I'm back from a supplier of training kit to schools that teach drone pilots. They sell each course a set of aircraft with packs, transmitters and goggles. They want a small quadcopter with guarded rotors that beginners can fly indoors and out. They need 400 a year, ready to fly.

What they asked for:

- Hover for 9 minutes on one pack, at about 190 W. Their packs stay: four-cell lithium polymer, 14.8 V, 2,600 mAh, 136 x 42 x 25 mm, 255 g, with an XT60 connector.
- Lift at least twice its own weight.
- Weigh no more than 1.1 kg with the pack.
- Fit, ready to fly, in a case pocket of 380 x 380 x 130 mm.
- Carry a forward camera of 30 g, set by hand anywhere from 10 degrees up to 40 degrees down. Commands come on 2.4 GHz and the picture goes out on 5.8 GHz, to suit their transmitters and goggles.
- Hold its place outdoors when the pupil lets go of the sticks, and know its height over the floor.
- Fly on after meeting a wall at walking pace, 1.5 m/s, on any side. Nothing pushed in level from the side may reach the blades' tips.
- Survive a fall of 0.5 m onto its underside when the motors are cut.
- Let the instructor stop all the rotors, even if the flight software hangs.
- Have a propeller changed at the field with one key and nothing else taken off.
- Fly in dry weather, but live through a light shower on the way back.

For whoever takes this on: we have milling, turning, sheet metal, welding, composite lay-up, several kinds of printing, rubber and plastics moulding, routing and board assembly. Our regular suppliers cover castings, extrusions, springs, motors, radios, optics and fasteners.

The designer's answer:

**Nine minutes inside a 380 mm case**

The pack holds 2.6 Ah x 14.8 V = 38.5 Wh, of which I use 80%, or 30.8 Wh. At 190 W that gives 9.7 minutes. I set a mass budget of 830 g to go with it.

The case and the hover power pull the propeller size in opposite directions. Hover power at a given weight goes roughly with one over the diameter. A 102 mm propeller would need 190 x 127 / 102 = 237 W and last 7.8 minutes. A 152 mm one adds 12.5 mm to each guard's radius. To keep the room in the middle, it also moves each rotor about 9 mm outward in both directions. The aircraft then grows from 365 to about 408 mm and misses the case. I take 127 mm, with three blades, and put the rotors at 172 x 176 mm.

**Where the heavy things go**

The pack could ride on top or hang below. On top it would take the place where a satellite aerial needs open sky, so it hangs below. Four legs hold the arm plate 50 mm off the floor and leave 18 mm under the battery straps. The pack lies 22 mm off centre, on the side away from the range finder, which leaves finger room for the XT60 beside it.

For the frame I weigh one large moulding, with arms and guards together, against a flat plate with a separate guard. In the first, one cracked ring scraps the part that carries every motor. I choose the plate: 3 mm glass-epoxy laminate, routed in one set-up from below, because all its countersinks are on that side. The arms are 13 mm wide. At 9 N a rotor, with at most 73 mm to the root, an arm alone sees 9 x 73 / 19.5 = 34 MPa, against about 350 for the laminate; the fall asks for far more than flight.

**Keeping walls off the blades**

The guard stands on six 30 mm posts. Its top is 41 mm above the plate, which leaves about 15 mm over the board stack's nuts for leads. That puts the rings' lower edge at 83 mm above the floor, while the blades' tips run at about 79 to 81. Something has to cover the tips from the side.

Carrying all four rings down 7 mm would take 4 x 2π x 69.7 x 2.4 x 7 = 29 cm³, or 40 g. Carrying down only the outer rim, about 1.2 m of tapering wall, takes 14 cm³, or 19 g. True ducts would not repay the difference, because they need a tip gap near 1% of the diameter, and I want 5 mm so that a bent guard stays off the blades. So the rim gets the apron, and its edge ends 3 mm below the tips.

From each ring two struts come down and meet on the arm's end, outboard of the motor. They pass the tips with 4.8 mm to spare. The guard is moulded in 30% glass-filled nylon, with 1 degree of draft on the rings and 3 on the apron. Nylon shrinks in the mould and swells in damp, so only the four side posts locate it; the nose, tail and strut screws sit in slots. An EVA foam bumper, 22 mm wide and 10 high, is glued round the rim.

**Motors and current**

I buy 2207 outrunners of 1,950 rpm/V, with their own ball bearings. That constant gives 4.9 mN m an ampere. I estimate 19.5 A for 9 N, which is 96 mN m against 98 rated. All four at once would draw 78 A, and an XT60 carries 60 A steadily, so the speed controller holds the sum to 60 A. At 15 A a motor the thrust is about 6.9 N, or 27.7 N in all, and the torque 15 x 4.9 = 74 mN m.

Each propeller centres on the motor's ground pilot and is held by two M3 screws. The ring above has a 137 mm bore, so the propeller lifts straight out. Screws without a lock nut carry a dry nylon patch, because liquid thread lock cracks polycarbonate and ASA.

**What is moulded, printed and bought**

Legs and propellers, at 1,600 a year each, are moulded. So are the guard, the cover and the aerial housing, which keep their shape from year to year. The last two are in ASA, for the sun. The receiver hood, camera bracket, range finder mount and battery tray are laser-sintered PA12: 400 of each, with clips and blind pockets that would complicate a mould. Radios, camera, range finder and speed controller are bought; the autopilot and satellite board are our own.

**Wires, stop and assembly**

The motor wires run along the arms' edges under cable ties. Two 12 AWG leads rise through an open notch in the plate, so the speed controller comes out with its plug still on. The camera's wires are held in clips on its bracket, away from the blades. On the autopilot a second processor holds open the gates through which all motor commands pass, and a switch on the transmitter closes them whatever the flight processor does.

Motors and legs go on the plate first, sharing their screws. Then come the posts, the video transmitter, the tray, the speed controller, the autopilot and the camera. The guard goes on with its bumper, receiver and range finder already fitted, then the cover with the satellite board. Propellers and battery come last.

**Against the brief**

- Hover time and power: missed. The pieces add up to about 990 g, not 830. Power becomes 190 x (990 / 830)^1.5 = 248 W, and the time about 7.5 minutes. Finger grilles will add about 40 g, which makes 190 x (1,030 / 830)^1.5 = 263 W and 7 minutes at most, as the grilles also hinder the air. Nine minutes allow 205 W, or 870 g, and lighter motors can't save 160 g when all four weigh 128 g, so before release I must ask whether the buyer will take less time.
- Lift: met by estimate, 27.7 N against 9.7 N of weight, 2.9 times; with the grilles 10.1 N, or 2.7 times before their losses.
- Mass: to be weighed. I expect about 990 g, or 1,030 g with the grilles, which leaves only 70 g for what I have guessed too low.
- Case: met, 361 x 365.4 x 118 mm with the aerial tape.
- Camera: range met, 15 degrees up to 45 down. Whether the friction holds 30 g at every angle in flight is to be tested.
- Radio bands, their pack and its XT60: met. Whether the radios share a protocol and picture format with their transmitters and goggles isn't shown; I need the types from the buyer.
- Holding place and height: to be tested. The centre of mass lies about 4 mm to the left and 4 mm forward, so the front left rotor carries about 4 / 86 + 4 / 88 = 9% more than its share.
- Blade tips from the side: met. Near the hub the blades hang slightly below the apron's edge, and the rotors are open from above and below. Hands can reach in there, so guarding the rotors against fingers is missed. Both sides need finger grilles, the upper ones hinged for propeller changes. Their bars, hinges and catches have to be worked out, and a trial must show how much thrust they cost.
- Wall at 1.5 m/s: to be tested. I estimate 180 N on one lobe before a strut meets a blade. Foam peaks near twice its average, so the 1.16 J at 1,030 g, with the grilles, take 2 x 1.16 / 180 = 0.013 m of travel. Foam of 11 mm would give only about 7 mm, so the bumper is 22 mm thick. The lens is 15 mm behind the front bumpers' line, and just over 13 mm at the worst tilt, so a flat wall only just spares it. A narrow post between the front lobes will touch it, so the lens still needs a bow in front, which has to be drawn before release. At the rear corners the aerials' tips lie about 14 mm inside the bumper's edge; 32 mm further out they would stand outside it and meet a wall first.
- Fall of 0.5 m: to be tested, and my main worry. Stopping in 18 mm takes at least 0.99 x 9.81 x 0.518 / 0.018 = 280 N, or 70 N a leg. An arm alone would see 70 x 73 / 19.5 = 262 MPa. Phenolic laminate, good for roughly 100, would break, so the plate is glass-epoxy, a third heavier but good for about 350 MPa. A springy arm peaks near twice the average, with the grilles at 2 x 262 x 1,030 / 990 = 545 MPa if left alone, so the guard must take more than a third of the load through struts and posts. That share has to be worked out before release, then shown in a drop; if it falls short, the arms must be wider. With the camera fully down, its lens is about 20 mm off the floor, so the straps land first; with its pivot 6 mm lower, the lens would.
- Stop switch: not met yet, and the gates are to be tested. The switch is on the pilot's transmitter, which the pupil holds, so the instructor needs a switch too. I must ask the buyer whether a second transmitter can be linked for it.
- Propeller change: met as drawn, two screws and one 2 mm key. The grilles' catches must open by hand or with that same key.
- Shower: to be tested. The cover keeps rain off the boards from above, except at the video transmitter's rear end, and the sides are open. So all boards have to be brushed with an acrylic coating, which the model doesn't list yet, before assembly, with their sockets masked, and the soldered joints once they are made.

The model below has no finger grilles and no bow before the lens yet. Both hold up its release.

design.py (build123d, millimetres) builds the pieces and their assembly, and ends with product, the parts list, where each made piece names the folder of its shop programs. Its other words: bodies: what moves as one, the first standing still; joins: how the copies of a body hold; joints: a tree, each at 0 in the pose drawn; holds_by: the pair that keeps a setting, or hand, or load; stops: copies that meet at the end of a range; cables: drawn only; order: each copy with the way it comes from, and how far; show: about six seconds of the product at work; yearly: how many are made in a year; spec: the ratings, loads, sizes and flows of such a product; drives: what moves each axis; tools: tool points with their payload; balances: it walks, flies, swims or balances. Part 1 of 2:

FILE: design.py
"""Guarded training quadcopter. The nose points to -y, the feet stand on z = 0."""

import functools
import math

from build123d import *


# Layout
ROTOR_X, ROTOR_Y = 86, 88
PLATE_Z, PLATE_T = 50, 3  # the legs keep the battery's straps 18 off the floor
DECK = PLATE_Z + PLATE_T
STANDOFF_H = 30
GUARD_Z, GUARD_H = DECK + STANDOFF_H, 11
GUARD_TOP = GUARD_Z + GUARD_H
CORNERS = [(-1, -1), (1, -1), (1, 1), (-1, 1)]  # front right, front left, rear left, rear right of the aircraft
SPINS = [1, -1, 1, -1]  # 1 is anticlockwise from above
BLADE_ANGLES = [36, 238, 43, 324]
DRAFT, PIN_DRAFT, ROOT_FILLET = 1, 0.6, 0.5
M2_CLEAR, M3_CLEAR, PRINT_PLAY = 2.4, 3.4, 0.5
CSK_D, SMALL_CSK_D = 6.8, 4.6  # take the ISO 10642 heads, M3 and M2
POST_X, POST_Y = 34, 30
NOSE_POST, TAIL_POST = (0, -92), (0, 109)
SIDE_POSTS = [(sx * POST_X, sy * POST_Y) for sx, sy in CORNERS]
POSTS = [*SIDE_POSTS, NOSE_POST, TAIL_POST]
COVER_POSTS = SIDE_POSTS[1::2]
NOSE_SCREW = (0, -79)

# Guard and bumper
BORE_R, RING_WALL = 68.5, 2.4
RING_R = BORE_R + RING_WALL
LOBE, RIM_WALL = 72.5, 2  # each lobe is a regular octagon, LOBE from the rotor's axis to a flat
APRON_H, APRON_DRAFT, APRON_EDGE = 7, 3, 0.5  # the rim goes on down past the blades' tips all round, and shields them from the side
APRON_Z = GUARD_Z - APRON_H
WAIST_X, WAIST_Y = 135, 137
LOBE_CORNER, WAIST_CORNER = 26, 22
SLIT_TIP = 0.6
TIE_XS, TIE_W = (85, 109), 2.4
WEB_T, LUG_D = 3, 10
GUARD_WEB = GUARD_Z + WEB_T
NOSE_WEB, TAIL_WEB = (-98, -73), (78, 114)
STRUT_ANGLE, STRUT_W, STRUT_T, STRUT_BEND, STRUT_KNEE = 68, 11, 3, 28, 69  # they lean 4 degrees where the blades pass, as does the mould's shut-off between them
STRUT_SCREW_R, STRUT_BLEND = 21.5, 5
GUARD_SLOT = M3_CLEAR + 1.2  # the four side posts locate the guard; at its far screws, slots take up shrinkage and swelling
BUMPER_W, BUMPER_H, BUMPER_EDGE, BUMPER_SEAM, BUMPER_GRIP = 22, 10, 3, 1, 0.2

# Arm plate
ARM_W, PAD_R, TAB_R = 13, 16.5, 5
BODY_W, BODY_L = 78, 102
TONGUE_W, NOSE_END, TAIL_END = 28, -99, 116
ROOT_R, NECK_R, NOOK_R = 22, 30, 4
SHAFT_HOLE, VENT_D = 9, 20
WINDOW_W, WINDOW_L, WINDOW_Y = 44, 17, 32
LEAD_X, LEAD_D, LEAD_PADS = -25.5, 4.5, 9  # the two 12 AWG power leads
LEAD_NOTCH_W, LEAD_NOTCH_DEPTH = 18, 17  # open to the side, so that the speed controller comes and goes with its plug on
DRIVER_HOLE, TONGUE_WINDOWS = 7, [(0, -62), (0, 65), (0, 94)]

# Motor, a bought 2207 outrunner; heights from its foot
MOTOR_D, MOTOR_H = 27.9, 21.5
MOTOR_HOLES = 16  # four M3 on a 16 mm square
BASE_T, NOTCH_D, NOTCH_R = 4.5, 13, 14
TUBE_D, TUBE_TOP = 11, 15.5
STATOR_D, STATOR_Z, STATOR_H, TEETH = 22, 7.5, 7, 12
YOKE_R, TOOTH_W, SHOE_T, SLOT_GAP, COIL_T = 6.7, 1.6, 0.7, 1.3, 0.95
AIR_GAP, BELL_BORE, BELL_Z = 0.2, 26.3, 6.5
CAP_Z, CAP_RIM, CAP_SEAT_D, RECESS_D = 17, 1.5, 19, 24
CAP_VENTS, CAP_VENT_R, CAP_VENT_W, CAP_VENT_ARC = 6, 9.6, 4, 22
SHAFT_D, SHAFT_PLAY, COLLAR_D, SHAFT_END = 4, 0.04, 6, -2
PILOT_D, PILOT_PLAY, PILOT_TOP = 2, 0.01, 25  # the propeller's reamed hole centres on the ground pilot
PRESS, LEAD_IN = 0.02, 0.3

# Propeller, 127 x 76 mm. Rows: radius, y and z of the leading edge, y and z of the trailing edge, thickness
HUB_D, HUB_H, HUB_SCREWS, BLADES = 18, 8, 8, 3
HUB_POCKET_D, HUB_POCKET_R, HUB_POCKET_H = 3.4, 5.2, 6
BLADE = [(6, 4.5, 6.4, -4.5, 1.8, 3), (13, 6.5, 6.9, -6.8, 1.1, 2.6), (22, 8.2, 7.2, -8, 1, 2.1), (33, 8.6, 7.2, -7, 1.7, 1.7),
         (44, 7.5, 6.9, -5, 3.5, 1.5), (54, 5.2, 6.4, -3.6, 4.5, 1.3), (60, 3, 6, -3.1, 5, 1.2), (63.4, 0.2, 5.6, -2.6, 5.2, 1.1)]
# Its aerofoil, with a round nose. Rows: share of the chord, share of the thickness over the edges' own
AEROFOIL = [(0, 0), (0.04, 0.58), (0.13, 0.88), (0.3, 1), (0.6, 0.92), (0.82, 0.78), (0.95, 0.62), (1, 0)]
BLADE_EDGE, CAMBER = 0.3, 0.04  # the tail keeps the mould's least wall of 1 until shortly before its edge
BLADE_BLEND = 2  # radius between blade and hub, all round the root

# Legs
FOOT_D, FOOT_H = 8, 2
LEG_H, LEG_FLANGE_D, LEG_FLANGE_T, LEG_ROOT_D, LEG_TIP_D, LEG_WALL = PLATE_Z - FOOT_H, 29, 2.5, 14, 9, 1.8

# Cover and aerial housing
COVER_T, COVER_W, COVER_NOSE, COVER_TAIL = 2.5, 90, -136, 71
COVER_TOP, COVER_EDGE = GUARD_TOP + COVER_T, 1
COVER_ROOT = 1  # rounds the inside corners of skirts and neck walls; a larger radius would sink the top
SKIRT_L, SKIRT_Z = 58, DECK + 8
NECK_WALL_Y, NECK_WALL_Z, NECK_PLAY = (-72, -45), DECK + 1, 1
ARCH_W, ARCH_TOP = 40, DECK + 28
PLINTH_W, PLINTH_L, PLINTH_H, WALL = 54, 62, 9, 2
HOUSING_W, HOUSING_L, HOUSING_H, HOUSING_R, HOUSING_WALL = 45.5, 57, 21, 4, 1.7
HOUSING_Z = COVER_TOP + 0.5  # its rim stays clear, so that its bosses clamp the board
BOSS_M3, BOSS_M2, HEAD_WELL = 9, 6.2, 1.5
NAV_W, NAV_L, NAV_Z = 39, 51, COVER_TOP + 7  # satellite board
NAV_HOLES = [(sx * 16, sy * 22) for sx, sy in CORNERS]
NAV_SOCKET = (8, -3)
HATCH_W, HATCH_L, HATCH = 13, 12, (NAV_SOCKET[0] - 1.5, -17)  # passes the six-way plug
COAMING_H, COAMING_T, DRAIN_W = 4, 1.5, 4  # rain that the plinth catches stays out of the hatch and leaves at the back
PATCH, PATCH_T, PATCH_FEED = 25, 4, (0, 2)
PATCH_PIN, PATCH_HOLE = 0.9, 1.1

# Receiver hood and aerials
HOOD_W, HOOD_L, HOOD_H, HOOD_Y, HOOD_WALL = 33, 24, 7, 89, 1.5
HOOD_SCREWS = [(-8, 82), (8, 82)]
SNOUT_X, SNOUT_Z, SNOUT_D, SNOUT_L = 8, GUARD_TOP + 3.5, 7, 10
RECEIVER_Y, TAPE_T = 92.5, 1
AERIAL_D, AERIAL_Y, AERIAL_ROOT, AERIAL_TIP = 3.5, 162, 28, 123  # the tips stay inside the bumper when its foam gives
WRAP_T, WRAP_X, WRAP_L, TAIL_WRAP_X, TAIL_WRAP_L = 0.4, 86, 48, 6, 18
COAX_D = 1.4

# Camera: its lens ends 15 behind the bumper's face, and fully down it stays higher than the battery's straps
CAMERA_Y, CAMERA_Z = -129, DECK + 2
BALL_R, BALL_BACK, BARREL_D, BARREL_END, CAMERA_W = 20, 14, 24, 38.5, 42
LOCK_R, TILT_UP, TILT_DOWN, CAMERA_THREAD = 10, 15, 45, 6
FRICTION_D, FRICTION_T, FRICTION_SQUEEZE, CHEEK_T, CHEEK_R, CHEEK_LEAD_IN = 9, 1.5, 0.2, 2.5, 8, 1.2
CHEEK_X = CAMERA_W / 2 + FRICTION_T - FRICTION_SQUEEZE
BRACKET_T, BRACKET_BACK, BRACKET_FRONT, GUSSET = 5, -85, -101, 7
BRACKET_Z = PLATE_Z - BRACKET_T
BRACKET_SCREWS = [(-9, NOSE_POST[1]), (9, NOSE_POST[1])]
CLIP_D, CLIP_MOUTH, CLIP_WALL = 3.8, 0.8, 1.5  # the camera's wires are pressed into clips, which keep them from the blades
CLIP_X, CLIP_Y = 18, BRACKET_BACK - CLIP_D / 2 - CLIP_WALL
EAR_Y, EAR_Z = CAMERA_Y + 14, CAMERA_Z - CHEEK_R - CLIP_D / 2 - 0.5

# Range finder
SADDLE_X, SADDLE_W, SADDLE_T = -68, 17, 1.5
CARRIER_T, CARRIER_W, CARRIER_END, CARRIER_WINDOW = 4, 26, -125.5, (34, 12)
SIDE_WEB_X, SIDE_WEB_W = -65, 9
SADDLE_SCREWS = [(SIDE_WEB_X, -6), (SIDE_WEB_X, 6)]
FINDER_X, FINDER_L, FINDER_W, FINDER_H, FINDER_HOLES = -97, 54, 22, 12, 44
OPTIC_D, OPTIC_PITCH, OPTIC_H = 15, 16.5, 9

# Battery, a stock four-cell pack: off centre, against the weight of the range finder
PACK_X, PACK_W, PACK_L, PACK_H = 22, 42, 136, 25
TRAY_FRONT, TRAY_BACK = -52, PACK_L / 2 + 1
TRAY_T, TRAY_RIB, CHANNEL, GRIP_T, KEY_HOLE = 5, 7, 2, 1, 5
TRAY_Y, TRAY_L, TRAY_Z = (TRAY_FRONT + TRAY_BACK) / 2, TRAY_BACK - TRAY_FRONT, PLATE_Z - TRAY_T
PACK_Z = TRAY_Z - GRIP_T - PACK_H
TRAY_SCREWS = [(-10, -47.5), (14, -47.5), (32, 0), (14, 47.5)]
STRAP_Y, STRAP_W, STRAP_T = 32.5, 20, 1.2
XT60_W, XT60_H, XT60_PITCH, XT60_SHROUD, XT60_GRIP = 8.2, 15.8, 7.2, 7, 9  # XT60 plug and socket
FLANGE_W, FLANGE_H, FLANGE_T, FLANGE_HOLES, XT60_BACK = 12, 27, 3, 20.5, 9  # XT60E1-M panel plug, with two M2.5 nuts in its flange
PANEL_W, PANEL_H, PANEL_T, PANEL_PLAY, PANEL_HOLE, PANEL_RIB = 14, 29, 4, 0.4, 2.7, 10
XT60_Z = PLATE_Z - PANEL_H / 2
FLANGE_SCREWS = [(0, -FLANGE_HOLES / 2), (0, FLANGE_HOLES / 2)]

# Board stack
STACK = 30.5  # M3 on the usual 30.5 mm square
STACK_HOLES = [(sx * STACK / 2, sy * STACK / 2) for sx, sy in CORNERS]
BOARD_T, BOARD_CORNER, LOW_SPACER, HIGH_SPACER, GROMMET_LIP, GROMMET_HOLE = 1.6, 3, 5, 10, 2, 4.3
ESC_W, ESC_Z = 44, DECK + LOW_SPACER
ESC_PADS, ESC_PAD_X, CAPACITOR_X = (9, 13.5, 18), 20.5, -33.5
PILOT_W, PILOT_Z = 54, ESC_Z + BOARD_T + HIGH_SPACER + GROMMET_LIP
SOCKET_EDGE = PILOT_W / 2 - 3.2
# JST GH sockets on the autopilot: ways, x, y, turn (0 opens toward the nose). Only those with the same supply pins share a size
SOCKETS = {"esc": (8, 0, SOCKET_EDGE, 180), "video": (4, 15, SOCKET_EDGE, 180), "receiver": (5, -15, SOCKET_EDGE, 180), "finder": (4, -SOCKET_EDGE, 6, 270),
           "camera power": (2, -SOCKET_EDGE, -6, 270), "camera": (3, -8, -SOCKET_EDGE, 0), "satellite": (6, SOCKET_EDGE, 12, 90)}
GH_PITCH, GH_H, GH_BACK, GH_MOUTH, GH_PLUG = 1.25, 4.25, 1.6, 2.45, 2.5
VTX_Y, VTX_W, VTX_SPACER = 65, 27, 2
VTX_HOLES = [(sx * 10, VTX_Y + sy * 10) for sx, sy in CORNERS]  # M2 on a 20 mm square
WIRE_D = 0.9  # 28 AWG, as the GH contacts take it
PHASE_D, TIE_AT = 1.6, (51, 51, 36, 36)  # from each rotor

UP = (Align.CENTER, Align.CENTER, Align.MIN)
DOWN = (Align.CENTER, Align.CENTER, Align.MAX)
ROTORS = [(sx * ROTOR_X, sy * ROTOR_Y) for sx, sy in CORNERS]
DIAGONALS = [math.degrees(math.atan2(sy, sx)) for sx, sy in CORNERS]
SEATS = [Location((x, y, 0), (0, 0, a)) for (x, y), a in zip(ROTORS, DIAGONALS)]  # local +x points outward


def level(z):
    return Plane.XY.offset(z)


def polar(r, degrees):
    return r * math.cos(math.radians(degrees)), r * math.sin(math.radians(degrees))


def on_seats(*points):
    """The same points at each of the four rotors."""
    return [tuple((seat * Pos(*p)).position)[:2] for seat in SEATS for p in points]


MOTOR_PATTERN = [(sx * MOTOR_HOLES / 2, sy * MOTOR_HOLES / 2) for sx, sy in CORNERS]
MOTOR_SCREWS = on_seats(*MOTOR_PATTERN)
STRUT_SCREWS = on_seats((STRUT_SCREW_R, 0))


def outline(points, plane=Plane.XY):
    """A face from corners (u, v) or (u, v, radius)."""
    with BuildSketch() as sketch:
        with BuildLine():
            Polyline(*[p[:2] for p in points], close=True)
        make_face()
        for u, v, radius in (p for p in points if len(p) == 3):
            fillet(sketch.vertices().sort_by_distance((u, v, 0))[0], radius)
    face = sketch.face()
    return plane * (face if face.normal_at().Z > 0 else -face)


def section(points):
    """Half a section (radius, z) of a round piece."""
    return outline(points, Plane.XZ)


def upright(builder):
    return [f for f in builder.faces() if abs(f.normal_at().Z) < 0.01]


def edges_at(builder, z):
    return builder.edges().filter_by(Plane.XY).filter_by_position(Axis.Z, z - 0.01, z + 0.01)


def drafted(sketch, height, angle=DRAFT):
    """A sketch drawn up, or down if the height is negative, with draft on every side."""
    with BuildPart() as part:
        extrude(sketch, abs(height), dir=(0, 0, math.copysign(1, height)))
    neutral = level(sketch.faces()[0].center().Z)
    return [solid.draft([f for f in solid.faces() if abs(f.normal_at().Z) < 0.01], neutral, math.copysign(angle, height)) for solid in part.solids()]


def discs(centres, d, z=0):
    with BuildSketch() as sketch:
        with Locations(*centres):
            Circle(d / 2)
    return level(z) * sketch.sketch


# ---------------------------------------------------------------- airframe

def clover_corners(grow):
    """The outside of the guard's rim, grown outward, as (x, y, radius)."""
    lobe = LOBE + grow
    side = lobe * math.tan(math.radians(22.5))
    out, waist = LOBE_CORNER + grow, max(WAIST_CORNER - grow, WAIST_CORNER / 2)  # the thick bumper keeps round inside corners
    x, y, wx, wy = ROTOR_X + lobe, ROTOR_Y + lobe, WAIST_X + grow, WAIST_Y + grow
    quarter = [(wx, ROTOR_Y - side - (x - wx), waist), (x, ROTOR_Y - side, out), (x, ROTOR_Y + side, out),
               (ROTOR_X + side, y, out), (ROTOR_X - side, y, out), (ROTOR_X - side - (y - wy), wy, waist)]
    half = quarter + [(-u, v, r) for u, v, r in reversed(quarter)]
    return half + [(-u, -v, r) for u, v, r in half]


def clover(grow=0):
    return outline(clover_corners(grow))


def guard_openings():
    """What is left open between rim, rings and ties."""
    with BuildSketch() as sketch:
        add(clover(-RIM_WALL))
        with Locations(*ROTORS):
            Circle(RING_R, mode=Mode.SUBTRACT)
        with Locations(*[(side * x, 0) for side in (-1, 1) for x in TIE_XS]):
            Rectangle(TIE_W, ROTOR_Y, mode=Mode.SUBTRACT)
        on_ring = lambda v: any(abs(math.dist((v.X, v.Y), c) - RING_R) < 0.01 for c in ROTORS)
        fillet([v for v in sketch.vertices() if on_ring(v) and abs(abs(v.Y) - ROTOR_Y) > 0.01], SLIT_TIP)
    return sketch.faces()


def strut_bowl():
    """The struts' upper side, as (radius, z)."""
    return [(BORE_R, GUARD_Z), (STRUT_KNEE - RING_WALL, DECK + STRUT_T, STRUT_BEND - STRUT_T), (0, DECK + STRUT_T)]


@functools.cache
def strut_pair():
    """Two struts that come down from a ring and meet outboard of the motor."""
    inner, outer = STRUT_SCREW_R - STRUT_W / 2, STRUT_SCREW_R + STRUT_W / 2
    elbow, half = 14, STRUT_W / 2
    reach = math.sqrt((STRUT_SCREW_R + elbow) ** 2 - elbow ** 2)
    turn = STRUT_ANGLE - math.degrees(math.atan2(elbow, reach))
    along = lambda r, across, side: (Vector(r, across).rotate(Axis.Z, STRUT_ANGLE).X, side * Vector(r, across).rotate(Axis.Z, STRUT_ANGLE).Y)
    with BuildSketch() as plan:
        with BuildLine():
            for r, across in ((inner, half), (outer, -half)):
                CenterArc((0, 0), r, -turn, 2 * turn)
                for side in (-1, 1):
                    RadiusArc(polar(r, side * turn), along(reach, across, side), side * (elbow + across))
                    Polyline(along(reach, across, side), along(RING_R + 2, across, side))
            for side in (-1, 1):
                Line(along(RING_R + 2, half, side), along(RING_R + 2, -half, side))
        make_face()
    with BuildSketch(Plane.YZ.offset(BORE_R - STRUT_BLEND)) as flare:
        with BuildLine():
            wide, narrow, low = half + STRUT_BLEND, half - 0.5, GUARD_Z - 1.5 * STRUT_BLEND
            Polyline((-wide, GUARD_Z), (-wide, GUARD_Z + 1), (wide, GUARD_Z + 1), (wide, GUARD_Z))
            RadiusArc((wide, GUARD_Z), (narrow, low), -2 * STRUT_BLEND)
            Line((narrow, low), (-narrow, low))
            RadiusArc((-narrow, low), (-wide, GUARD_Z), -2 * STRUT_BLEND)
        make_face()
    with BuildPart() as blend:
        extrude(flare.sketch, 2 * STRUT_BLEND, dir=(1, 0, 0))
    with BuildPart() as pair:
        extrude(level(DECK - 1) * plan.face(), STANDOFF_H + 2, dir=(0, 0, 1))
        draft(upright(pair), level(GUARD_Z), -DRAFT)
        with Locations(Rot(0, 0, -STRUT_ANGLE), Rot(0, 0, STRUT_ANGLE)):
            add(blend.part)
        revolve(section([(0, DECK), (STRUT_KNEE, DECK, STRUT_BEND), (RING_R, GUARD_Z), *strut_bowl()]), Axis.Z, mode=Mode.INTERSECT)
        with BuildSketch(level(DECK)):
            with Locations((STRUT_SCREW_R, 0)):
                SlotOverall(GUARD_SLOT, M3_CLEAR)
        extrude(amount=STRUT_T, mode=Mode.SUBTRACT)
    return pair.part


@functools.cache
def rim_apron():
    """The rim's wall below the rings, with a rounded lower edge."""
    with BuildSketch(level(GUARD_Z)) as wall:
        add(clover())
        add(clover(-RIM_WALL), mode=Mode.SUBTRACT)
    with BuildPart() as apron:
        add(drafted(wall.sketch, -APRON_H, APRON_DRAFT))
        fillet(edges_at(apron, APRON_Z), APRON_EDGE)
    return apron.part


@functools.cache
def make_guard():
    with BuildSketch() as webs:
        for y0, y1 in (NOSE_WEB, TAIL_WEB):
            with Locations((0, (y0 + y1) / 2)):
                Rectangle(60, y1 - y0)
        with Locations((SIDE_WEB_X, 0)):
            Rectangle(SIDE_WEB_W, 60)
        for (x, y), rotor in zip(SIDE_POSTS, ROTORS):
            SlotCenterPoint(Vector(x, y) + (Vector(rotor) - Vector(x, y)).normalized() * LUG_D, (x, y), LUG_D)
        with Locations(*ROTORS):
            Circle(BORE_R + RING_WALL / 2, mode=Mode.SUBTRACT)
        with Locations(*SIDE_POSTS, *SADDLE_SCREWS):
            Circle(M3_CLEAR / 2, mode=Mode.SUBTRACT)
        with Locations(NOSE_POST, TAIL_POST, NOSE_SCREW):
            SlotOverall(GUARD_SLOT, M3_CLEAR, rotation=90, mode=Mode.SUBTRACT)
        with Locations(*HOOD_SCREWS):
            Circle(M2_CLEAR / 2, mode=Mode.SUBTRACT)
    openings = guard_openings()
    with BuildPart() as guard:
        with BuildSketch(level(GUARD_Z)):
            add(clover())
            add(openings, mode=Mode.SUBTRACT)
            with Locations(*ROTORS):
                Circle(BORE_R, mode=Mode.SUBTRACT)
        extrude(amount=GUARD_H)
        draft(upright(guard), level(GUARD_Z), DRAFT)
        extrude(level(GUARD_Z) * webs.sketch, WEB_T, dir=(0, 0, 1))
        with Locations(*SEATS):
            add(strut_pair())
        add(rim_apron())
    return guard.part


def make_bumper():
    with BuildPart() as bumper:
        extrude(clover(BUMPER_W), BUMPER_H)
        fillet(bumper.edges().filter_by(Plane.XY), BUMPER_EDGE)
        extrude(clover(-BUMPER_GRIP), BUMPER_H, mode=Mode.SUBTRACT)
        fillet(bumper.faces().sort_by(Axis.Z)[-1].inner_wires()[0].edges(), BUMPER_SEAM)
    return bumper.part


@functools.cache
def plate_outline():
    slant, across = ROTOR_Y - ROTOR_X, ARM_W / math.sqrt(2)
    x, y, tongue = BODY_W / 2, BODY_L / 2, TONGUE_W / 2
    quarter = [(x, x + slant - across, ROOT_R), (ROTOR_X + across / 2, ROTOR_Y - across / 2), (ROTOR_X - across / 2, ROTOR_Y + across / 2),
               (y - slant - across, y, ROOT_R / 2), (tongue, y, 2 * NOOK_R)]
    right = [(tongue, NOSE_END, NOOK_R), *[(u, -v, *r) for u, v, *r in reversed(quarter)], *quarter, (tongue, TAIL_END, NOOK_R)]
    with BuildSketch() as plate:
        add(outline(right + [(-u, *rest) for u, *rest in reversed(right)]))
        with Locations(*SEATS):
            Circle(PAD_R)
            SlotCenterPoint((0, 0), (STRUT_SCREW_R, 0), 2 * TAB_R)
        for along, half, radius in ((-1, ARM_W / 2, NECK_R), (1, TAB_R, NOOK_R)):
            reach = along * math.sqrt(PAD_R ** 2 - half ** 2)
            fillet([plate.vertices().sort_by_distance(p)[0] for p in on_seats((reach, -half), (reach, half))], radius)
        with Locations((-x, 0)):
            RectangleRounded(2 * LEAD_NOTCH_DEPTH, LEAD_NOTCH_W, NOOK_R, mode=Mode.SUBTRACT)
        fillet([plate.vertices().sort_by_distance((-x, side * LEAD_NOTCH_W / 2))[0] for side in (-1, 1)], NOOK_R / 2)
    return plate.face()


def plate_windows():
    with BuildSketch() as windows:
        Circle(VENT_D / 2)
        with Locations((0, -WINDOW_Y), (0, WINDOW_Y)):
            RectangleRounded(WINDOW_W, WINDOW_L, NOOK_R)
        with Locations(*ROTORS):
            Circle(SHAFT_HOLE / 2)
        with Locations(NOSE_SCREW):
            Circle(DRIVER_HOLE / 2)
        with Locations(*TONGUE_WINDOWS):
            RectangleRounded(12, 14, NOOK_R)
    return windows.sketch


PLATE_PLAIN = [*MOTOR_SCREWS, *STRUT_SCREWS, *TRAY_SCREWS, *BRACKET_SCREWS]
PLATE_SUNK = [*POSTS, *STACK_HOLES]


def make_arm_plate():
    with BuildPart() as plate:
        extrude(plate_outline(), PLATE_T, dir=(0, 0, 1))
        extrude(plate_windows(), PLATE_T, mode=Mode.SUBTRACT)
        with Locations(*PLATE_PLAIN):
            Hole(M3_CLEAR / 2)
        with Locations(*[Location((x, y, 0), (180, 0, 0)) for x, y in VTX_HOLES]):
            CounterSinkHole(M2_CLEAR / 2, SMALL_CSK_D / 2, counter_sink_angle=90)  # flush, over the battery
        with Locations(*HOOD_SCREWS):
            Hole(KEY_HOLE / 2)
        with Locations(*[Location((x, y, 0), (180, 0, 0)) for x, y in PLATE_SUNK]):
            CounterSinkHole(M3_CLEAR / 2, CSK_D / 2, counter_sink_angle=90)
    return plate.part


def make_leg():
    root, tip = LEG_ROOT_D / 2, LEG_TIP_D / 2
    with BuildPart() as leg:
        revolve(section([(0, -LEG_H), (tip, -LEG_H, 0.5), (root, -LEG_FLANGE_T, 1), (LEG_FLANGE_D / 2, -LEG_FLANGE_T), (LEG_FLANGE_D / 2, 0),
                         (root - LEG_WALL, 0, 1), (tip - LEG_WALL, LEG_WALL - LEG_H, 1), (0, LEG_WALL - LEG_H)]), Axis.Z)
        with Locations(*MOTOR_PATTERN):
            Hole(M3_CLEAR / 2)
    return leg.part


def make_cover():
    with BuildSketch(level(GUARD_TOP)) as top:
        with Locations((0, (COVER_NOSE + COVER_TAIL) / 2)):
            Rectangle(COVER_W, COVER_TAIL - COVER_NOSE)
        with Locations(*ROTORS):
            Circle(BORE_R + 0.2, mode=Mode.SUBTRACT)
    with BuildSketch(level(GUARD_TOP)) as skirts:
        with GridLocations(COVER_W - COVER_T, 0, 2, 1):
            Rectangle(COVER_T, SKIRT_L)
    with BuildSketch(level(GUARD_TOP)) as neck:
        with Locations(*ROTORS[:2]):
            Circle(RING_R + NECK_PLAY + WALL)
            Circle(RING_R + NECK_PLAY, mode=Mode.SUBTRACT)
        with Locations((0, sum(NECK_WALL_Y) / 2)):
            Rectangle(COVER_W, NECK_WALL_Y[1] - NECK_WALL_Y[0], mode=Mode.INTERSECT)
    with BuildSketch(level(COVER_TOP)) as plinth:
        RectangleRounded(PLINTH_W, PLINTH_L, 1)
        RectangleRounded(PLINTH_W - 2 * WALL, PLINTH_L - 2 * WALL, 0.5, mode=Mode.SUBTRACT)
        with Locations((0, PLINTH_L / 2)):
            Rectangle(DRAIN_W, 3 * WALL, mode=Mode.SUBTRACT)
    with BuildSketch(level(COVER_TOP)) as coaming:
        with Locations(HATCH):
            RectangleRounded(HATCH_W + 2 * COAMING_T, HATCH_L + 2 * COAMING_T, 2 + COAMING_T)
    with BuildSketch(level(COVER_TOP + COAMING_H)) as hatch:
        with Locations(HATCH):
            RectangleRounded(HATCH_W, HATCH_L, 2)
    with BuildPart() as cover:
        add(drafted(top.sketch, COVER_T, 2 * DRAFT))
        fillet(edges_at(cover, COVER_TOP).filter_by(GeomType.LINE), COVER_EDGE)
        # Skirts beside the board bay, with arches through which a finger reaches the USB socket and the plugs
        add(drafted(skirts.sketch, SKIRT_Z - GUARD_TOP, PIN_DRAFT))
        fillet([e for e in edges_at(cover, GUARD_TOP).filter_by(Axis.Y) if abs(e.center().X) < (COVER_W - COVER_T) / 2], COVER_ROOT)
        half = ARCH_W / 2
        extrude(outline([(-half - 1, SKIRT_Z), (half + 1, SKIRT_Z), (half, ARCH_TOP, 4), (-half, ARCH_TOP, 4)], Plane.YZ), COVER_W, both=True, mode=Mode.SUBTRACT)
        # Curved walls close the neck behind the front rings
        add(drafted(neck.sketch, NECK_WALL_Z - GUARD_TOP, PIN_DRAFT))
        fillet([e for e in edges_at(cover, GUARD_TOP).filter_by(GeomType.CIRCLE) if e.radius > RING_R + NECK_PLAY + WALL / 2], COVER_ROOT)
        fillet([e for e in edges_at(cover, GUARD_TOP).filter_by(GeomType.CIRCLE) if abs(e.radius - RING_R - NECK_PLAY) < 0.01], ROOT_FILLET)
        # Plinth round the aerial housing, the coaming of the hatch, and the posts of the satellite board
        add(drafted(plinth.sketch, PLINTH_H))
        add(drafted(coaming.sketch, COAMING_H))
        add(drafted(discs(NAV_HOLES, BOSS_M2 - 0.6, COVER_TOP), NAV_Z - COVER_TOP))
        # The coaming blends into the post beside it
        on_post = lambda e: e.geom_type != GeomType.LINE and all(abs(math.dist(tuple(e @ t)[:2], NAV_HOLES[1]) - (BOSS_M2 - 0.6) / 2) < 0.1 for t in (0, 0.5, 1))
        fillet([e for e in cover.edges().filter_by_position(Axis.Z, COVER_TOP + 1, COVER_TOP + COAMING_H + 1) if on_post(e)], COAMING_T / 2)
        fillet([e for e in edges_at(cover, COVER_TOP) if abs(e.center().X) < PLINTH_W / 2 + 1 and abs(e.center().Y) < PLINTH_L / 2 + 1], ROOT_FILLET)
        add(drafted(discs(NAV_HOLES, M2_CLEAR + 0.2, NAV_Z), GUARD_TOP - NAV_Z, PIN_DRAFT), mode=Mode.SUBTRACT)
        add(drafted(hatch.sketch, -COVER_T - COAMING_H, PIN_DRAFT), mode=Mode.SUBTRACT)
        # Bosses that stand on the guard's lugs and nose web
        add(drafted(discs([*COVER_POSTS, NOSE_SCREW], BOSS_M3, GUARD_TOP), GUARD_WEB - GUARD_TOP))
        fillet([e for e in edges_at(cover, GUARD_TOP).filter_by(GeomType.CIRCLE) if abs(e.radius - BOSS_M3 / 2) < 0.01], ROOT_FILLET)
        add(drafted(discs(COVER_POSTS, M3_CLEAR + 0.2, GUARD_WEB), COVER_TOP - GUARD_WEB, PIN_DRAFT), mode=Mode.SUBTRACT)
        extrude(discs(COVER_POSTS, 6.4, COVER_TOP), -HEAD_WELL, mode=Mode.SUBTRACT)
        add(drafted(discs([NOSE_SCREW], 4, GUARD_WEB), GUARD_TOP - GUARD_WEB, PIN_DRAFT), mode=Mode.SUBTRACT)
    return cover.part


def make_aerial_housing():
    seat, ceiling = NAV_Z + BOARD_T - HOUSING_Z, HOUSING_H - HOUSING_WALL
    with BuildPart() as housing:
        with BuildSketch():
            RectangleRounded(HOUSING_W, HOUSING_L, HOUSING_R)
        extrude(amount=HOUSING_H, taper=DRAFT)
        fillet(housing.edges().group_by(Axis.Z)[-1], 1.5)
        with BuildSketch():
            RectangleRounded(HOUSING_W - 2 * HOUSING_WALL, HOUSING_L - 2 * HOUSING_WALL, HOUSING_R - HOUSING_WALL)
        extrude(amount=ceiling, taper=DRAFT, mode=Mode.SUBTRACT)
        add(drafted(discs(NAV_HOLES, BOSS_M2, ceiling), seat - ceiling))
        fillet(edges_at(housing, ceiling), ROOT_FILLET)
        add(drafted(discs(NAV_HOLES, 3, seat), ceiling - seat, PIN_DRAFT), mode=Mode.SUBTRACT)
    return housing.part


def make_receiver_hood():
    web, back = GUARD_Z + WEB_T, HOOD_Y + HOOD_L / 2
    with BuildPart() as hood:
        with BuildSketch(level(GUARD_TOP)):
            with Locations((0, HOOD_Y)):
                RectangleRounded(HOOD_W, HOOD_L, 2)
        extrude(amount=HOOD_H)
        fillet(hood.edges().group_by(Axis.Z)[-1], 1)
        with Locations(Location((SNOUT_X, back - 1, SNOUT_Z), (-90, 0, 0))):
            Cylinder(SNOUT_D / 2 - 0.2, SNOUT_L + 1, align=UP)
            Cylinder(1.6, 2 * SNOUT_L + 2, mode=Mode.SUBTRACT)
        with Locations((0, HOOD_Y, GUARD_TOP)):
            Box(HOOD_W - 2 * HOOD_WALL, HOOD_L - 2 * HOOD_WALL, HOOD_H - HOOD_WALL, align=UP, mode=Mode.SUBTRACT)
        extrude(discs(HOOD_SCREWS, BOSS_M2, web), GUARD_TOP + HOOD_H - HOOD_WALL - web)
        extrude(discs(HOOD_SCREWS, 3, web), 6, mode=Mode.SUBTRACT)
    return hood.part


def wire_clip(turn):
    """The room for a lead, with a slit that opens toward turn."""
    with BuildSketch() as clip:
        Circle(CLIP_D / 2)
        Rectangle(CLIP_D, CLIP_MOUTH, rotation=turn, align=(Align.MIN, Align.CENTER))
    return clip.sketch


def make_camera_bracket():
    outer, root, tip, low = CHEEK_X + CHEEK_T, BRACKET_FRONT + 6, CAMERA_Y - CHEEK_R, CAMERA_Z - CHEEK_R
    upward, downward = wire_clip(90), wire_clip(-90)
    with BuildPart() as bracket:
        with BuildSketch(level(BRACKET_Z)):
            half = [(CHEEK_X, BRACKET_BACK, 2), (outer, root), (outer, BRACKET_FRONT - GUSSET), (CHEEK_X, BRACKET_FRONT - GUSSET), (CHEEK_X - GUSSET, BRACKET_FRONT)]
            add(outline(half + [(-x, *rest) for x, *rest in reversed(half)]))
            with Locations((-CLIP_X, CLIP_Y), (CLIP_X, CLIP_Y)):
                add(upward, mode=Mode.SUBTRACT)
        extrude(amount=BRACKET_T)
        with BuildSketch(Plane.YZ.offset(CHEEK_X), Plane.YZ.offset(-outer)):
            add(outline([(root, BRACKET_Z), (root, PLATE_Z + 3), (CAMERA_Y + LOCK_R, CAMERA_Z + 14, CHEEK_R), (CAMERA_Y - 2, CAMERA_Z + CHEEK_R - 0.5),
                         (CAMERA_Y, low), (EAR_Y, low), (BRACKET_FRONT - GUSSET, BRACKET_Z)]))
            with Locations((CAMERA_Y, CAMERA_Z)):
                Circle(CHEEK_R)
                Circle(M3_CLEAR / 2, mode=Mode.SUBTRACT)
            with Locations((EAR_Y, EAR_Z)):
                Circle(CLIP_D / 2 + CLIP_WALL)
                add(downward, mode=Mode.SUBTRACT)
            # The second screw meets the ends of this slot at the ends of the tilt
            spare = math.degrees((M3_CLEAR - 3) / 2 / LOCK_R)
            SlotArc(Edge.make_circle(LOCK_R, Plane((CAMERA_Y, CAMERA_Z, 0)), spare - TILT_UP, TILT_DOWN - spare), M3_CLEAR, mode=Mode.SUBTRACT)
        extrude(amount=CHEEK_T)
        # Ramps lead the camera's rubber washers in between the cheeks
        with BuildSketch(level(CAMERA_Z)):
            ramp = [(CHEEK_X, CAMERA_Y - FRICTION_D / 2), (CHEEK_X + CHEEK_LEAD_IN, tip - 0.5)]
            add(outline(ramp + [(-x, y) for x, y in reversed(ramp)]))
        extrude(amount=CHEEK_R, both=True, mode=Mode.SUBTRACT)
        extrude(discs(BRACKET_SCREWS, 4, BRACKET_Z), BRACKET_T, mode=Mode.SUBTRACT)
    return bracket.part


def make_sensor_saddle():
    with BuildPart() as saddle:
        with BuildSketch(level(GUARD_TOP)):
            with Locations((SADDLE_X, 0)):
                Rectangle(SADDLE_W, ROTOR_Y)
            with Locations(*ROTORS):
                Circle(BORE_R + 0.2, mode=Mode.SUBTRACT)
        extrude(amount=SADDLE_T)
        with BuildSketch(level(GUARD_WEB)):
            with Locations((SIDE_WEB_X, 0)):
                RectangleRounded(SIDE_WEB_W, 22, 3)
        extrude(amount=GUARD_H - WEB_T)
        extrude(discs(SADDLE_SCREWS, 4, GUARD_WEB), 7, mode=Mode.SUBTRACT)
    return saddle.part


FINDER_SCREWS = [(FINDER_X + side * FINDER_HOLES / 2, 0) for side in (-1, 1)]


def make_sensor_carrier():
    root = SIDE_WEB_X + SIDE_WEB_W / 2
    with BuildPart() as carrier:
        with BuildSketch(level(GUARD_Z - CARRIER_T)):
            with Locations((root, 0)):
                RectangleRounded(root - CARRIER_END + 4, CARRIER_W, 3, align=(Align.MAX, Align.CENTER))
            with Locations(*SADDLE_SCREWS):
                Circle(M3_CLEAR / 2, mode=Mode.SUBTRACT)
            with Locations(*FINDER_SCREWS):
                Circle(M2_CLEAR / 2, mode=Mode.SUBTRACT)
            with Locations((FINDER_X, 0)):
                RectangleRounded(*CARRIER_WINDOW, 2, mode=Mode.SUBTRACT)
        extrude(amount=CARRIER_T)
        # A round buffer meets the rim before the range finder does
        with BuildSketch(Plane.YZ.offset(-WAIST_X + RIM_WALL + 0.3)):
            with Locations((0, GUARD_Z - 3)):
                Circle(10)
        extrude(amount=CARRIER_END + WAIST_X - RIM_WALL - 0.3)
    return carrier.part


def make_battery_tray():
    left, window = PACK_X - PACK_W / 2, PACK_W - 2 * TRAY_RIB
    near, far, low = LEAD_X + PANEL_W / 2, LEAD_X - PANEL_W / 2, PLATE_Z - PANEL_H
    back, strap = TRAY_FRONT + PANEL_T, -STRAP_Y - STRAP_W / 2 - PRINT_PLAY
    with BuildPart() as tray:
        with BuildSketch(level(TRAY_Z)):
            with Locations((PACK_X, TRAY_Y)):
                RectangleRounded(PACK_W, TRAY_L, 2)
            # A shelf carries the plug's panel, and leaves the front strap its way down
            add(outline([(near, TRAY_FRONT), (PACK_X, TRAY_FRONT), (PACK_X, strap), (left - CHANNEL, strap), (near + PANEL_RIB, back + PANEL_RIB), (near, back + PANEL_RIB)]))
            # Windows, through which a key reaches the screws of the stack and the transmitter
            with Locations((left + TRAY_RIB, 0)):
                RectangleRounded(window - TRAY_RIB - 2, 38, 3, align=(Align.MIN, Align.CENTER), mode=Mode.SUBTRACT)
            with Locations((PACK_X, -STRAP_Y), (PACK_X, STRAP_Y)):
                RectangleRounded(window, 12, 3, mode=Mode.SUBTRACT)
            with Locations((PACK_X, TRAY_BACK - 11)):
                RectangleRounded(window, 12, 3, mode=Mode.SUBTRACT)
        extrude(amount=TRAY_T)
        with Locations((PACK_X, -STRAP_Y, PLATE_Z), (PACK_X, STRAP_Y, PLATE_Z)):
            Box(PACK_W + 2 * CHANNEL, STRAP_W + 2 * PRINT_PLAY, CHANNEL, align=DOWN, mode=Mode.SUBTRACT)
        fillet([e for e in tray.edges().filter_by(Axis.Y) if abs(e.center().Z - PLATE_Z + CHANNEL) < 0.01 and e.center().X > PACK_X + PACK_W / 2 - 0.1], CHANNEL)
        # Panel for the XT60 plug, with a rib behind it; the battery's half stands free, 22 from the pack
        with BuildSketch(Plane.XZ.offset(-TRAY_FRONT)):
            add(outline([(far, low, 2), (near + WALL, low), (near + PANEL_RIB, TRAY_Z), (near + PANEL_RIB, PLATE_Z), (far, PLATE_Z)]))
            with Locations((LEAD_X, XT60_Z)):
                Rectangle(XT60_W + PANEL_PLAY, XT60_H + PANEL_PLAY, mode=Mode.SUBTRACT)
                with Locations(*FLANGE_SCREWS):
                    Circle(PANEL_HOLE / 2, mode=Mode.SUBTRACT)
        extrude(amount=-PANEL_T)
        extrude(outline([(back, low), (back + PANEL_RIB, TRAY_Z), (back, TRAY_Z)], Plane.YZ.offset(near)), WALL, dir=(1, 0, 0))
        # Blind holes keep the screws from the battery
        extrude(discs(TRAY_SCREWS, 4, PLATE_Z), -4, mode=Mode.SUBTRACT)
    return tray.part


def grip_outline():
    with BuildSketch() as grip:
        RectangleRounded(PACK_W - 2, TRAY_L - 2, 3)
        RectangleRounded(PACK_W - 2 * TRAY_RIB, TRAY_L - 10, 3, mode=Mode.SUBTRACT)
    return grip.face()


def make_grip_pad():
    with BuildPart() as pad:
        extrude(grip_outline(), GRIP_T)
    return pad.part


# ---------------------------------------------------------------- motor and propeller

def make_motor_base():
    """The motor's fixed part: foot, bearing tube and stator core. The two ball bearings in the tube stay undrawn."""
    r, tube, bore, c = MOTOR_D / 2, TUBE_D / 2, (SHAFT_D + SHAFT_PLAY) / 2, LEAD_IN
    with BuildPart() as base:
        revolve(section([(bore, 0), (r - c, 0), (r, c), (r, BASE_T - c), (r - c, BASE_T), (tube, BASE_T), (tube, TUBE_TOP), (bore, TUBE_TOP)]), Axis.Z)
        with PolarLocations(NOTCH_R, 4):
            Hole(NOTCH_D / 2)
        with Locations(*MOTOR_PATTERN):
            Hole(1.5)  # M3
        with BuildSketch(level(STATOR_Z)):
            Circle(STATOR_D / 2)
            Circle(STATOR_D / 2 - SHOE_T, mode=Mode.SUBTRACT)
            with PolarLocations(STATOR_D / 2, TEETH, 180 / TEETH):
                Rectangle(3, SLOT_GAP, mode=Mode.SUBTRACT)
            with PolarLocations(0, TEETH):
                Rectangle(STATOR_D / 2 - SHOE_T / 2, TOOTH_W, align=(Align.MIN, Align.CENTER))
            Circle(YOKE_R)
            Circle(tube - 1, mode=Mode.SUBTRACT)
        extrude(amount=STATOR_H)
    return base.part


def make_stator_winding():
    """Twelve coils, and the ring of wire that links them."""
    inner, outer, head = YOKE_R + 0.3, STATOR_D / 2 - SHOE_T - 0.2, 1.7
    with BuildPart() as coil:
        with BuildSketch(Plane.YZ.offset(inner)):
            with Locations((0, STATOR_Z + STATOR_H / 2)):
                RectangleRounded(TOOTH_W + 2 * COIL_T, STATOR_H + 2 * head, 1.5)
                Rectangle(TOOTH_W, STATOR_H, mode=Mode.SUBTRACT)
        extrude(amount=outer - inner)
    with BuildPart() as winding:
        with PolarLocations(0, TEETH):
            add(coil.part)
        revolve(section([(inner + 0.5, STATOR_Z - 1.2), (inner + 1.5, STATOR_Z - 1.2), (inner + 1.5, STATOR_Z - 0.4), (inner + 0.5, STATOR_Z - 0.4)]), Axis.Z)
    return winding.part


HUB_HOLES = [(-HUB_SCREWS / 2, 0), (HUB_SCREWS / 2, 0)]


def make_motor_bell():
    """The motor's turning part, balanced by its maker: vented cap, flux ring, magnets, and the shaft with its retainer and pilot."""
    r, bore, magnets, recess, c = MOTOR_D / 2, BELL_BORE / 2, STATOR_D / 2 + AIR_GAP, RECESS_D / 2, LEAD_IN
    shaft, collar, pilot, top = SHAFT_D / 2, COLLAR_D / 2, (PILOT_D - PILOT_PLAY) / 2, STATOR_Z + STATOR_H
    with BuildPart() as bell:
        revolve(section([(0, SHAFT_END), (collar, SHAFT_END), (collar, -SHAFT_PLAY), (shaft, -SHAFT_PLAY), (shaft, TUBE_TOP), (collar, TUBE_TOP), (collar, CAP_Z),
                         (recess, CAP_Z), (recess, top), (magnets, top), (magnets, STATOR_Z), (bore, STATOR_Z), (bore, BELL_Z), (r, BELL_Z),
                         (r, CAP_Z - c), (r - c, CAP_Z), (r, CAP_Z + c), (r, CAP_Z + CAP_RIM), (CAP_SEAT_D / 2, MOTOR_H),
                         (pilot, MOTOR_H), (pilot, PILOT_TOP - c), (pilot - c, PILOT_TOP), (0, PILOT_TOP)]), Axis.Z)
        with BuildSketch(level(CAP_Z)):
            for k in range(CAP_VENTS):
                middle = (k + 0.5) * 360 / CAP_VENTS
                SlotArc(Edge.make_circle(CAP_VENT_R, start_angle=middle - CAP_VENT_ARC / 2, end_angle=middle + CAP_VENT_ARC / 2), CAP_VENT_W)
        extrude(amount=MOTOR_H - CAP_Z, mode=Mode.SUBTRACT)
        extrude(discs(HUB_HOLES, 3, CAP_Z), MOTOR_H - CAP_Z, mode=Mode.SUBTRACT)  # M3
    return bell.part


def camber_line(row, hand):
    """Leading edge, middle and trailing edge of a blade's section."""
    r, y0, z0, y1, z1, _ = row
    return Vector(r, hand * y0, z0), Vector(r, hand * (y0 + y1) / 2, (z0 + z1) / 2 + CAMBER * (y0 - y1)), Vector(r, hand * y1, z1)


def blade_section(row, hand):
    lead, middle, trail = camber_line(row, hand)
    bow = middle - (lead + trail) / 2
    upper, lower = ([lead + (trail - lead) * t + bow * 4 * t * (1 - t) + Vector(0, 0, side * (BLADE_EDGE + share * (row[5] - BLADE_EDGE)) / 2) for t, share in AEROFOIL] for side in (1, -1))
    steps = list(range(len(AEROFOIL)))
    return Face(Wire([Edge.make_spline(upper, parameters=steps), Edge.make_line(upper[-1], lower[-1]),
                      Edge.make_spline(lower[::-1], parameters=steps), Edge.make_line(lower[0], upper[0])]))


HUB_POCKETS = [polar(HUB_POCKET_R, a) for a in (62, 118, 242, 298)]


@functools.cache
def propeller(hand, bore=PILOT_D):
    with BuildPart() as blade:
        loft([blade_section(row, hand) for row in BLADE])
    with BuildPart() as prop:
        with BuildSketch(level(-BLADE_BLEND)):
            Circle(HUB_D / 2 + BLADE_BLEND * math.tan(math.radians(PIN_DRAFT)))
        extrude(amount=HUB_H + 2 * BLADE_BLEND, taper=PIN_DRAFT)
        with PolarLocations(0, BLADES):
            add(blade.part)
        # The blends round the blades' roots run out at the hub's two faces
        fillet(prop.faces().filter_by(GeomType.CONE).edges().filter_by(GeomType.BSPLINE), BLADE_BLEND)
        split(bisect_by=level(0))
        split(bisect_by=level(HUB_H), keep=Keep.BOTTOM)
        fillet(edges_at(prop, HUB_H), 0.5)
        Hole(bore / 2)
        add(drafted(discs(HUB_HOLES, M3_CLEAR), HUB_H, PIN_DRAFT), mode=Mode.SUBTRACT)
        add(drafted(discs(HUB_POCKETS, HUB_POCKET_D), HUB_POCKET_H), mode=Mode.SUBTRACT)
    return prop.part


def make_propeller_ccw():
    return propeller(1)


def make_propeller_cw():
    return propeller(-1)


# ---------------------------------------------------------------- boards

def bare_board(width, length, holes, d):
    with BuildPart() as board:
        with BuildSketch():
            RectangleRounded(width, length, BOARD_CORNER)
            with Locations(*holes):
                Circle(d / 2, mode=Mode.SUBTRACT)
        extrude(amount=BOARD_T)
    return board.part


def make_autopilot():
    return bare_board(PILOT_W, PILOT_W, STACK_HOLES, GROMMET_HOLE)


def make_satellite_board():
    with BuildPart() as board:
        add(bare_board(NAV_W, NAV_L, NAV_HOLES, 2.2))
        with Locations((-PATCH_FEED[0], PATCH_FEED[1])):
            Hole(PATCH_HOLE / 2)
    return board.part


# ---------------------------------------------------------------- bought units

ESC_PORT = Location((0, ESC_W / 2 - 3, BOARD_T), (0, 0, 180))
FINDER_PORT = Location((-3, -FINDER_W / 2, -FINDER_H / 2), (90, 0, 0)) * Rot(0, 0, 90)
VTX_PORT = Location((0, GH_MOUTH - VTX_W / 2, 1))
RECEIVER_PORT = Location((0, 1, -1), (0, 180, 0))
CAMERA_PORT = Location((0, BALL_BACK + GH_BACK - 0.5, 5), (0, 0, 180))

def make_speed_controller():
    with BuildPart() as esc:
        with BuildSketch():
            RectangleRounded(ESC_W, ESC_W, 2)
            with Locations((CAPACITOR_X + 5, 0)):
                RectangleRounded(18, 14, 2)
            with Locations(*STACK_HOLES):
                Circle(1.6, mode=Mode.SUBTRACT)
        extrude(amount=BOARD_T)
        with Locations((0, 0, BOARD_T)):
            with GridLocations(5, 4.6, 6, 4):
                Box(3.3, 3.3, 1, align=UP)  # the 24 switches
            with Locations(*[(sx * ESC_PAD_X, sy * y) for sx, sy in CORNERS for y in ESC_PADS]):
                Box(2.6, 3, 0.3, align=UP)
        with GridLocations(14, 12, 2, 2):
            Box(7, 7, 1, align=DOWN)  # the four controllers with their gate drivers
        add(ESC_PORT * make_socket(8))
    return esc.part


def make_capacitor():
    with BuildPart() as capacitor:
        with Locations(Location((0, 0, 5), (90, 0, 0))):
            Cylinder(5, 16)
        fillet(capacitor.edges().filter_by(GeomType.CIRCLE), 0.8)
        with Locations((-2.5, -6, 0), (2.5, -6, 0)):
            Box(0.8, 0.8, 3, align=UP)
    return capacitor.part


def gh_width(ways):
    return (ways - 1) * GH_PITCH + 4.5


def make_socket(ways):
    """JST GH, side entry, opening toward -y."""
    with BuildPart() as socket:
        with Locations((0, (GH_BACK - GH_MOUTH) / 2, 0)):
            Box(gh_width(ways), GH_BACK + GH_MOUTH, GH_H, align=UP)
        extrude(plug_section(ways), 3, mode=Mode.SUBTRACT, dir=(0, 1, 0))
    return socket.part


def plug_section(ways, tight=0):
    w = (gh_width(ways) + tight) / 2 - 0.8
    return outline([(-w, 0.6), (w, 0.6), (w, 3.2), (1.2, 3.2), (1.2, 3.7), (-1.2, 3.7), (-1.2, 3.2), (-w, 3.2)], Plane.XZ.offset(GH_MOUTH))


def make_plug(ways):
    with BuildPart() as plug:
        extrude(plug_section(ways, PRESS), 3, dir=(0, 1, 0))
        extrude(plug_section(ways, PRESS), GH_PLUG, dir=(0, -1, 0))
    return plug.part


def make_video_transmitter():
    with BuildPart() as vtx:
        with BuildSketch():
            RectangleRounded(VTX_W, VTX_W, 2)
            with GridLocations(20, 20, 2, 2):
                Circle(1.1, mode=Mode.SUBTRACT)
        extrude(amount=1)
        with Locations((0, 0, 1)):
            Box(24, 12, 3, align=UP)
            Box(12, 12, 3, align=(Align.CENTER, Align.MIN, Align.MIN))
        add(VTX_PORT * make_socket(4))
    return vtx.part


def make_receiver():
    with BuildPart() as receiver:
        Box(24, 11, 1, align=DOWN)
        with Locations((-8, 0, -1)):
            Box(6, 9, 1.8, align=DOWN)
        add(RECEIVER_PORT * make_socket(4))
        with Locations((SNOUT_X, 2, -1)):
            Cylinder(1.3, 1.4, align=DOWN)  # U.FL
    return receiver.part


def slab(width, length, height):
    with BuildPart() as part:
        Box(width, length, height, align=UP)
    return part.part


def make_patch():
    with BuildPart() as patch:
        with BuildSketch():
            RectangleRounded(PATCH, PATCH, 2)
        extrude(amount=PATCH_T)
        with Locations((*PATCH_FEED, PATCH_T)):
            Cylinder(1.2, 0.5, align=UP)
            Cylinder(PATCH_PIN / 2, PATCH_T + BOARD_T + 1, align=DOWN)
    return patch.part


def make_camera():
    """Ball camera, looking along -y, with two M3 threads in each side and a socket at its back."""
    neck, barrel = 11, BARREL_D / 2
    with BuildPart() as camera:
        Sphere(BALL_R)
        split(bisect_by=Plane.XZ.offset(-BALL_BACK))
        revolve(outline([(0, -8), (BALL_R - 2.2, -8), (neck, -20), (neck, -21), (barrel + 0.4, -21), (barrel + 0.4, -24.5), (barrel, -24.5), (barrel, -BARREL_END, 1),
                         (barrel - 2, -BARREL_END), (barrel - 2, 1 - BARREL_END), (0, 1 - BARREL_END)]), Axis.Y)
        with BuildSketch(Plane.XZ.offset(21)):
            with PolarLocations(barrel + 0.5, 30):
                Rectangle(1, 0.9)  # the grooves of the focus ring
        extrude(amount=3, mode=Mode.SUBTRACT)
        with BuildSketch(Plane.YZ):
            SlotCenterPoint((LOCK_R / 2, 0), (0, 0), FRICTION_D)
        extrude(amount=CAMERA_W / 2, both=True)
        for side in (-1, 1):
            with BuildSketch(Plane.YZ.offset(side * CAMERA_W / 2)):
                with Locations((0, 0), (LOCK_R, 0)):
                    Circle(1.5)
            extrude(amount=-side * CAMERA_THREAD, mode=Mode.SUBTRACT)
        with BuildSketch(Plane((12.5, -11, 11), z_dir=(12.5, -11, 11), x_dir=(0, 1, 1))):
            SlotOverall(6, 1.6)  # the microphone's slit
        extrude(amount=2, both=True, mode=Mode.SUBTRACT)
        add(CAMERA_PORT * make_socket(6))
    return camera.part


def make_range_finder():
    with BuildPart() as finder:
        with BuildSketch():
            RectangleRounded(FINDER_L, FINDER_W, 4)
        extrude(amount=-FINDER_H)
        optics = [(side * OPTIC_PITCH / 2, 0) for side in (-1, 1)]
        extrude(discs(optics, OPTIC_D, -FINDER_H), -OPTIC_H)
        extrude(discs(optics, OPTIC_D - 3, -FINDER_H - OPTIC_H), 1.5, mode=Mode.SUBTRACT)
        extrude(discs([(x - FINDER_X, y) for x, y in FINDER_SCREWS], 2), -6, mode=Mode.SUBTRACT)
        add(FINDER_PORT * make_socket(4))
    return finder.part


def make_battery():
    with BuildPart() as pack:
        Box(PACK_W, PACK_L, PACK_H, align=UP)
        fillet(pack.edges(), 3)
    return pack.part


def band(width, height, radius, thick):
    with BuildSketch() as loop:
        RectangleRounded(width + 2 * thick, height + 2 * thick, radius + thick)
        RectangleRounded(width, height, radius, mode=Mode.SUBTRACT)
    return loop.sketch


def make_strap():
    height = PLATE_Z - CHANNEL - PACK_Z
    with BuildPart() as strap:
        extrude(Plane.XZ * Pos(0, height / 2) * band(PACK_W, height, 2, STRAP_T), STRAP_W / 2, both=True)
        with Locations((PACK_W / 2 + 1.5 * STRAP_T, 0, height / 2)):
            Box(STRAP_T, STRAP_W, height - 4)  # hook laps on loop
    return strap.part


def xt60_section(less=0):
    w, h = XT60_W / 2 - less, XT60_H / 2 - less
    return outline([(-w, -h), (w, -h), (w, h - 2), (w - 2, h), (2 - w, h), (-w, h - 2)], Plane.XZ)


def make_xt60_plug():
    """The aircraft's half: pins in a shroud, on a flange whose front lies at y = 0."""
    with BuildPart() as plug:
        extrude(xt60_section(), -XT60_BACK)
        with BuildSketch(Plane.XZ):
            RectangleRounded(FLANGE_W, FLANGE_H, 4)
            with Locations(*FLANGE_SCREWS):
                Circle(1.25, mode=Mode.SUBTRACT)  # M2.5
        extrude(amount=-FLANGE_T)
        extrude(xt60_section(), XT60_SHROUD)
        extrude(xt60_section(0.8), XT60_SHROUD, mode=Mode.SUBTRACT)
    return plug.part


def make_xt60_socket():
    """The battery's half, with its live contacts sunk in the nose."""
    with BuildPart() as socket:
        extrude(xt60_section(0.8 - PRESS / 2), XT60_SHROUD)
        extrude(Pos(0, -XT60_SHROUD, 0) * xt60_section(), XT60_GRIP)
    return socket.part


def cable_tie(head_y, under=0):
    """Round an arm, the three wires at its +y edge, and what runs under it."""
    width = ARM_W + 2.5 * PHASE_D
    with BuildPart() as tie:
        extrude(Plane.YZ * Pos((width - ARM_W) / 2, -under / 2) * band(width, PLATE_T + under, 0.1, 1), 2, both=True)
        with Locations((0, head_y, 1)):
            Box(6, 5, 5.5)
        fillet(tie.edges().group_by(Axis.Y)[-1 if head_y > 0 else 0], 1)
    return tie.part


def make_cable_tie():
    return cable_tie(-ARM_W / 2 - 3)


def make_lead_tie():
    return cable_tie(-ARM_W / 2 - 3, WIRE_D + 0.3)


def make_turned_tie():
    return cable_tie(ARM_W / 2 + 2.5 * PHASE_D + 3)


def make_aerial():
    with BuildPart() as aerial:
        Cylinder(AERIAL_D / 2, AERIAL_TIP - AERIAL_ROOT, align=UP)
        fillet(aerial.edges().filter_by(GeomType.CIRCLE), 0.6)
    return aerial.part


def tape(inside, length):
    """A piece of cloth tape round the given section (y, z)."""
    with BuildSketch() as skin:
        offset(inside, WRAP_T)
        add(inside, mode=Mode.SUBTRACT)
    with BuildPart() as wrap:
        extrude(Plane.YZ * skin.sketch, length / 2, both=True)
    return wrap.part


def make_aerial_tape():
    y0, y1, hump = ROTOR_Y + LOBE - RIM_WALL, ROTOR_Y + LOBE + BUMPER_W, AERIAL_D / 2
    top, edge = GUARD_TOP + AERIAL_D, BUMPER_EDGE
    with BuildSketch() as skin:
        with BuildLine():
            Polyline((y0, GUARD_TOP), (AERIAL_Y - hump, GUARD_TOP), (AERIAL_Y - hump, top - hump))
            ThreePointArc((AERIAL_Y - hump, top - hump), (AERIAL_Y, top), (AERIAL_Y + hump, top - hump))
            Polyline((AERIAL_Y + hump, top - hump), (AERIAL_Y + hump, GUARD_TOP), (y1 - edge, GUARD_TOP))
            RadiusArc((y1 - edge, GUARD_TOP), (y1, GUARD_TOP - edge), edge)
            Polyline((y1, GUARD_TOP - edge), (y1, GUARD_TOP - 7), (y1 + WRAP_T, GUARD_TOP - 7), (y1 + WRAP_T, GUARD_TOP - edge))
            RadiusArc((y1 + WRAP_T, GUARD_TOP - edge), (y1 - edge, GUARD_TOP + WRAP_T), -edge - WRAP_T)
            Polyline((y1 - edge, GUARD_TOP + WRAP_T), (AERIAL_Y + hump + WRAP_T, top - hump))
            ThreePointArc((AERIAL_Y + hump + WRAP_T, top - hump), (AERIAL_Y, top + WRAP_T), (AERIAL_Y - hump - WRAP_T, top - hump))
            Polyline((AERIAL_Y - hump - WRAP_T, top - hump), (y0, GUARD_TOP + WRAP_T), (y0, GUARD_TOP))
        make_face()
    with BuildPart() as wrap:
        extrude(Plane.YZ * skin.sketch, WRAP_L / 2, both=True)
    return wrap.part


def make_tail_tape():
    y0, y1, low = WAIST_Y - RIM_WALL, WAIST_Y + BUMPER_W, GUARD_TOP - BUMPER_H
    top = GUARD_TOP + COAX_D + 0.3
    return tape(outline([(y0, APRON_Z), (WAIST_Y, APRON_Z), (y1 - 2, low), (y1, low + 2), (y1, GUARD_TOP - 1), (y1 - 4, top), (y0 + 2, top), (y0, GUARD_TOP)]), TAIL_WRAP_L)


# ---------------------------------------------------------------- standard parts

def tube(d, bore, height):
    with BuildPart() as part:
        with BuildSketch():
            Circle(d / 2)
            if bore:
                Circle(bore / 2, mode=Mode.SUBTRACT)
        extrude(amount=height)
    return part.part


def hexagon(flats, z=0):
    with BuildSketch() as sketch:
        RegularPolygon(flats / 2, 6, major_radius=False)
    return level(z) * sketch.sketch


def screw(head, d, length, key, depth):
    """head: its outline (radius, z) from the shank round to the axis."""
    with BuildPart() as part:
        revolve(section([(0, -length), (d * 0.38, -length), (d / 2, d * 0.12 - length), *head]), Axis.Z)
        extrude(hexagon(key, head[-1][1]), -depth, mode=Mode.SUBTRACT)
    return part.part


def button_screw(length):
    """ISO 7380, M3."""
    return screw([(1.5, 0), (2.85, 0), (2.85, 0.3), (2.4, 1.1, 2), (1.3, 1.65), (0, 1.65)], 3, length, 2, 1.1)


def sunk_screw(length, d=3):
    """ISO 10642, M3 or M2."""
    return screw([(d / 2, -0.62 * d), (1.12 * d, 0), (0, 0)], d, length, {3: 2, 2: 1.3}[d], 0.36 * d)
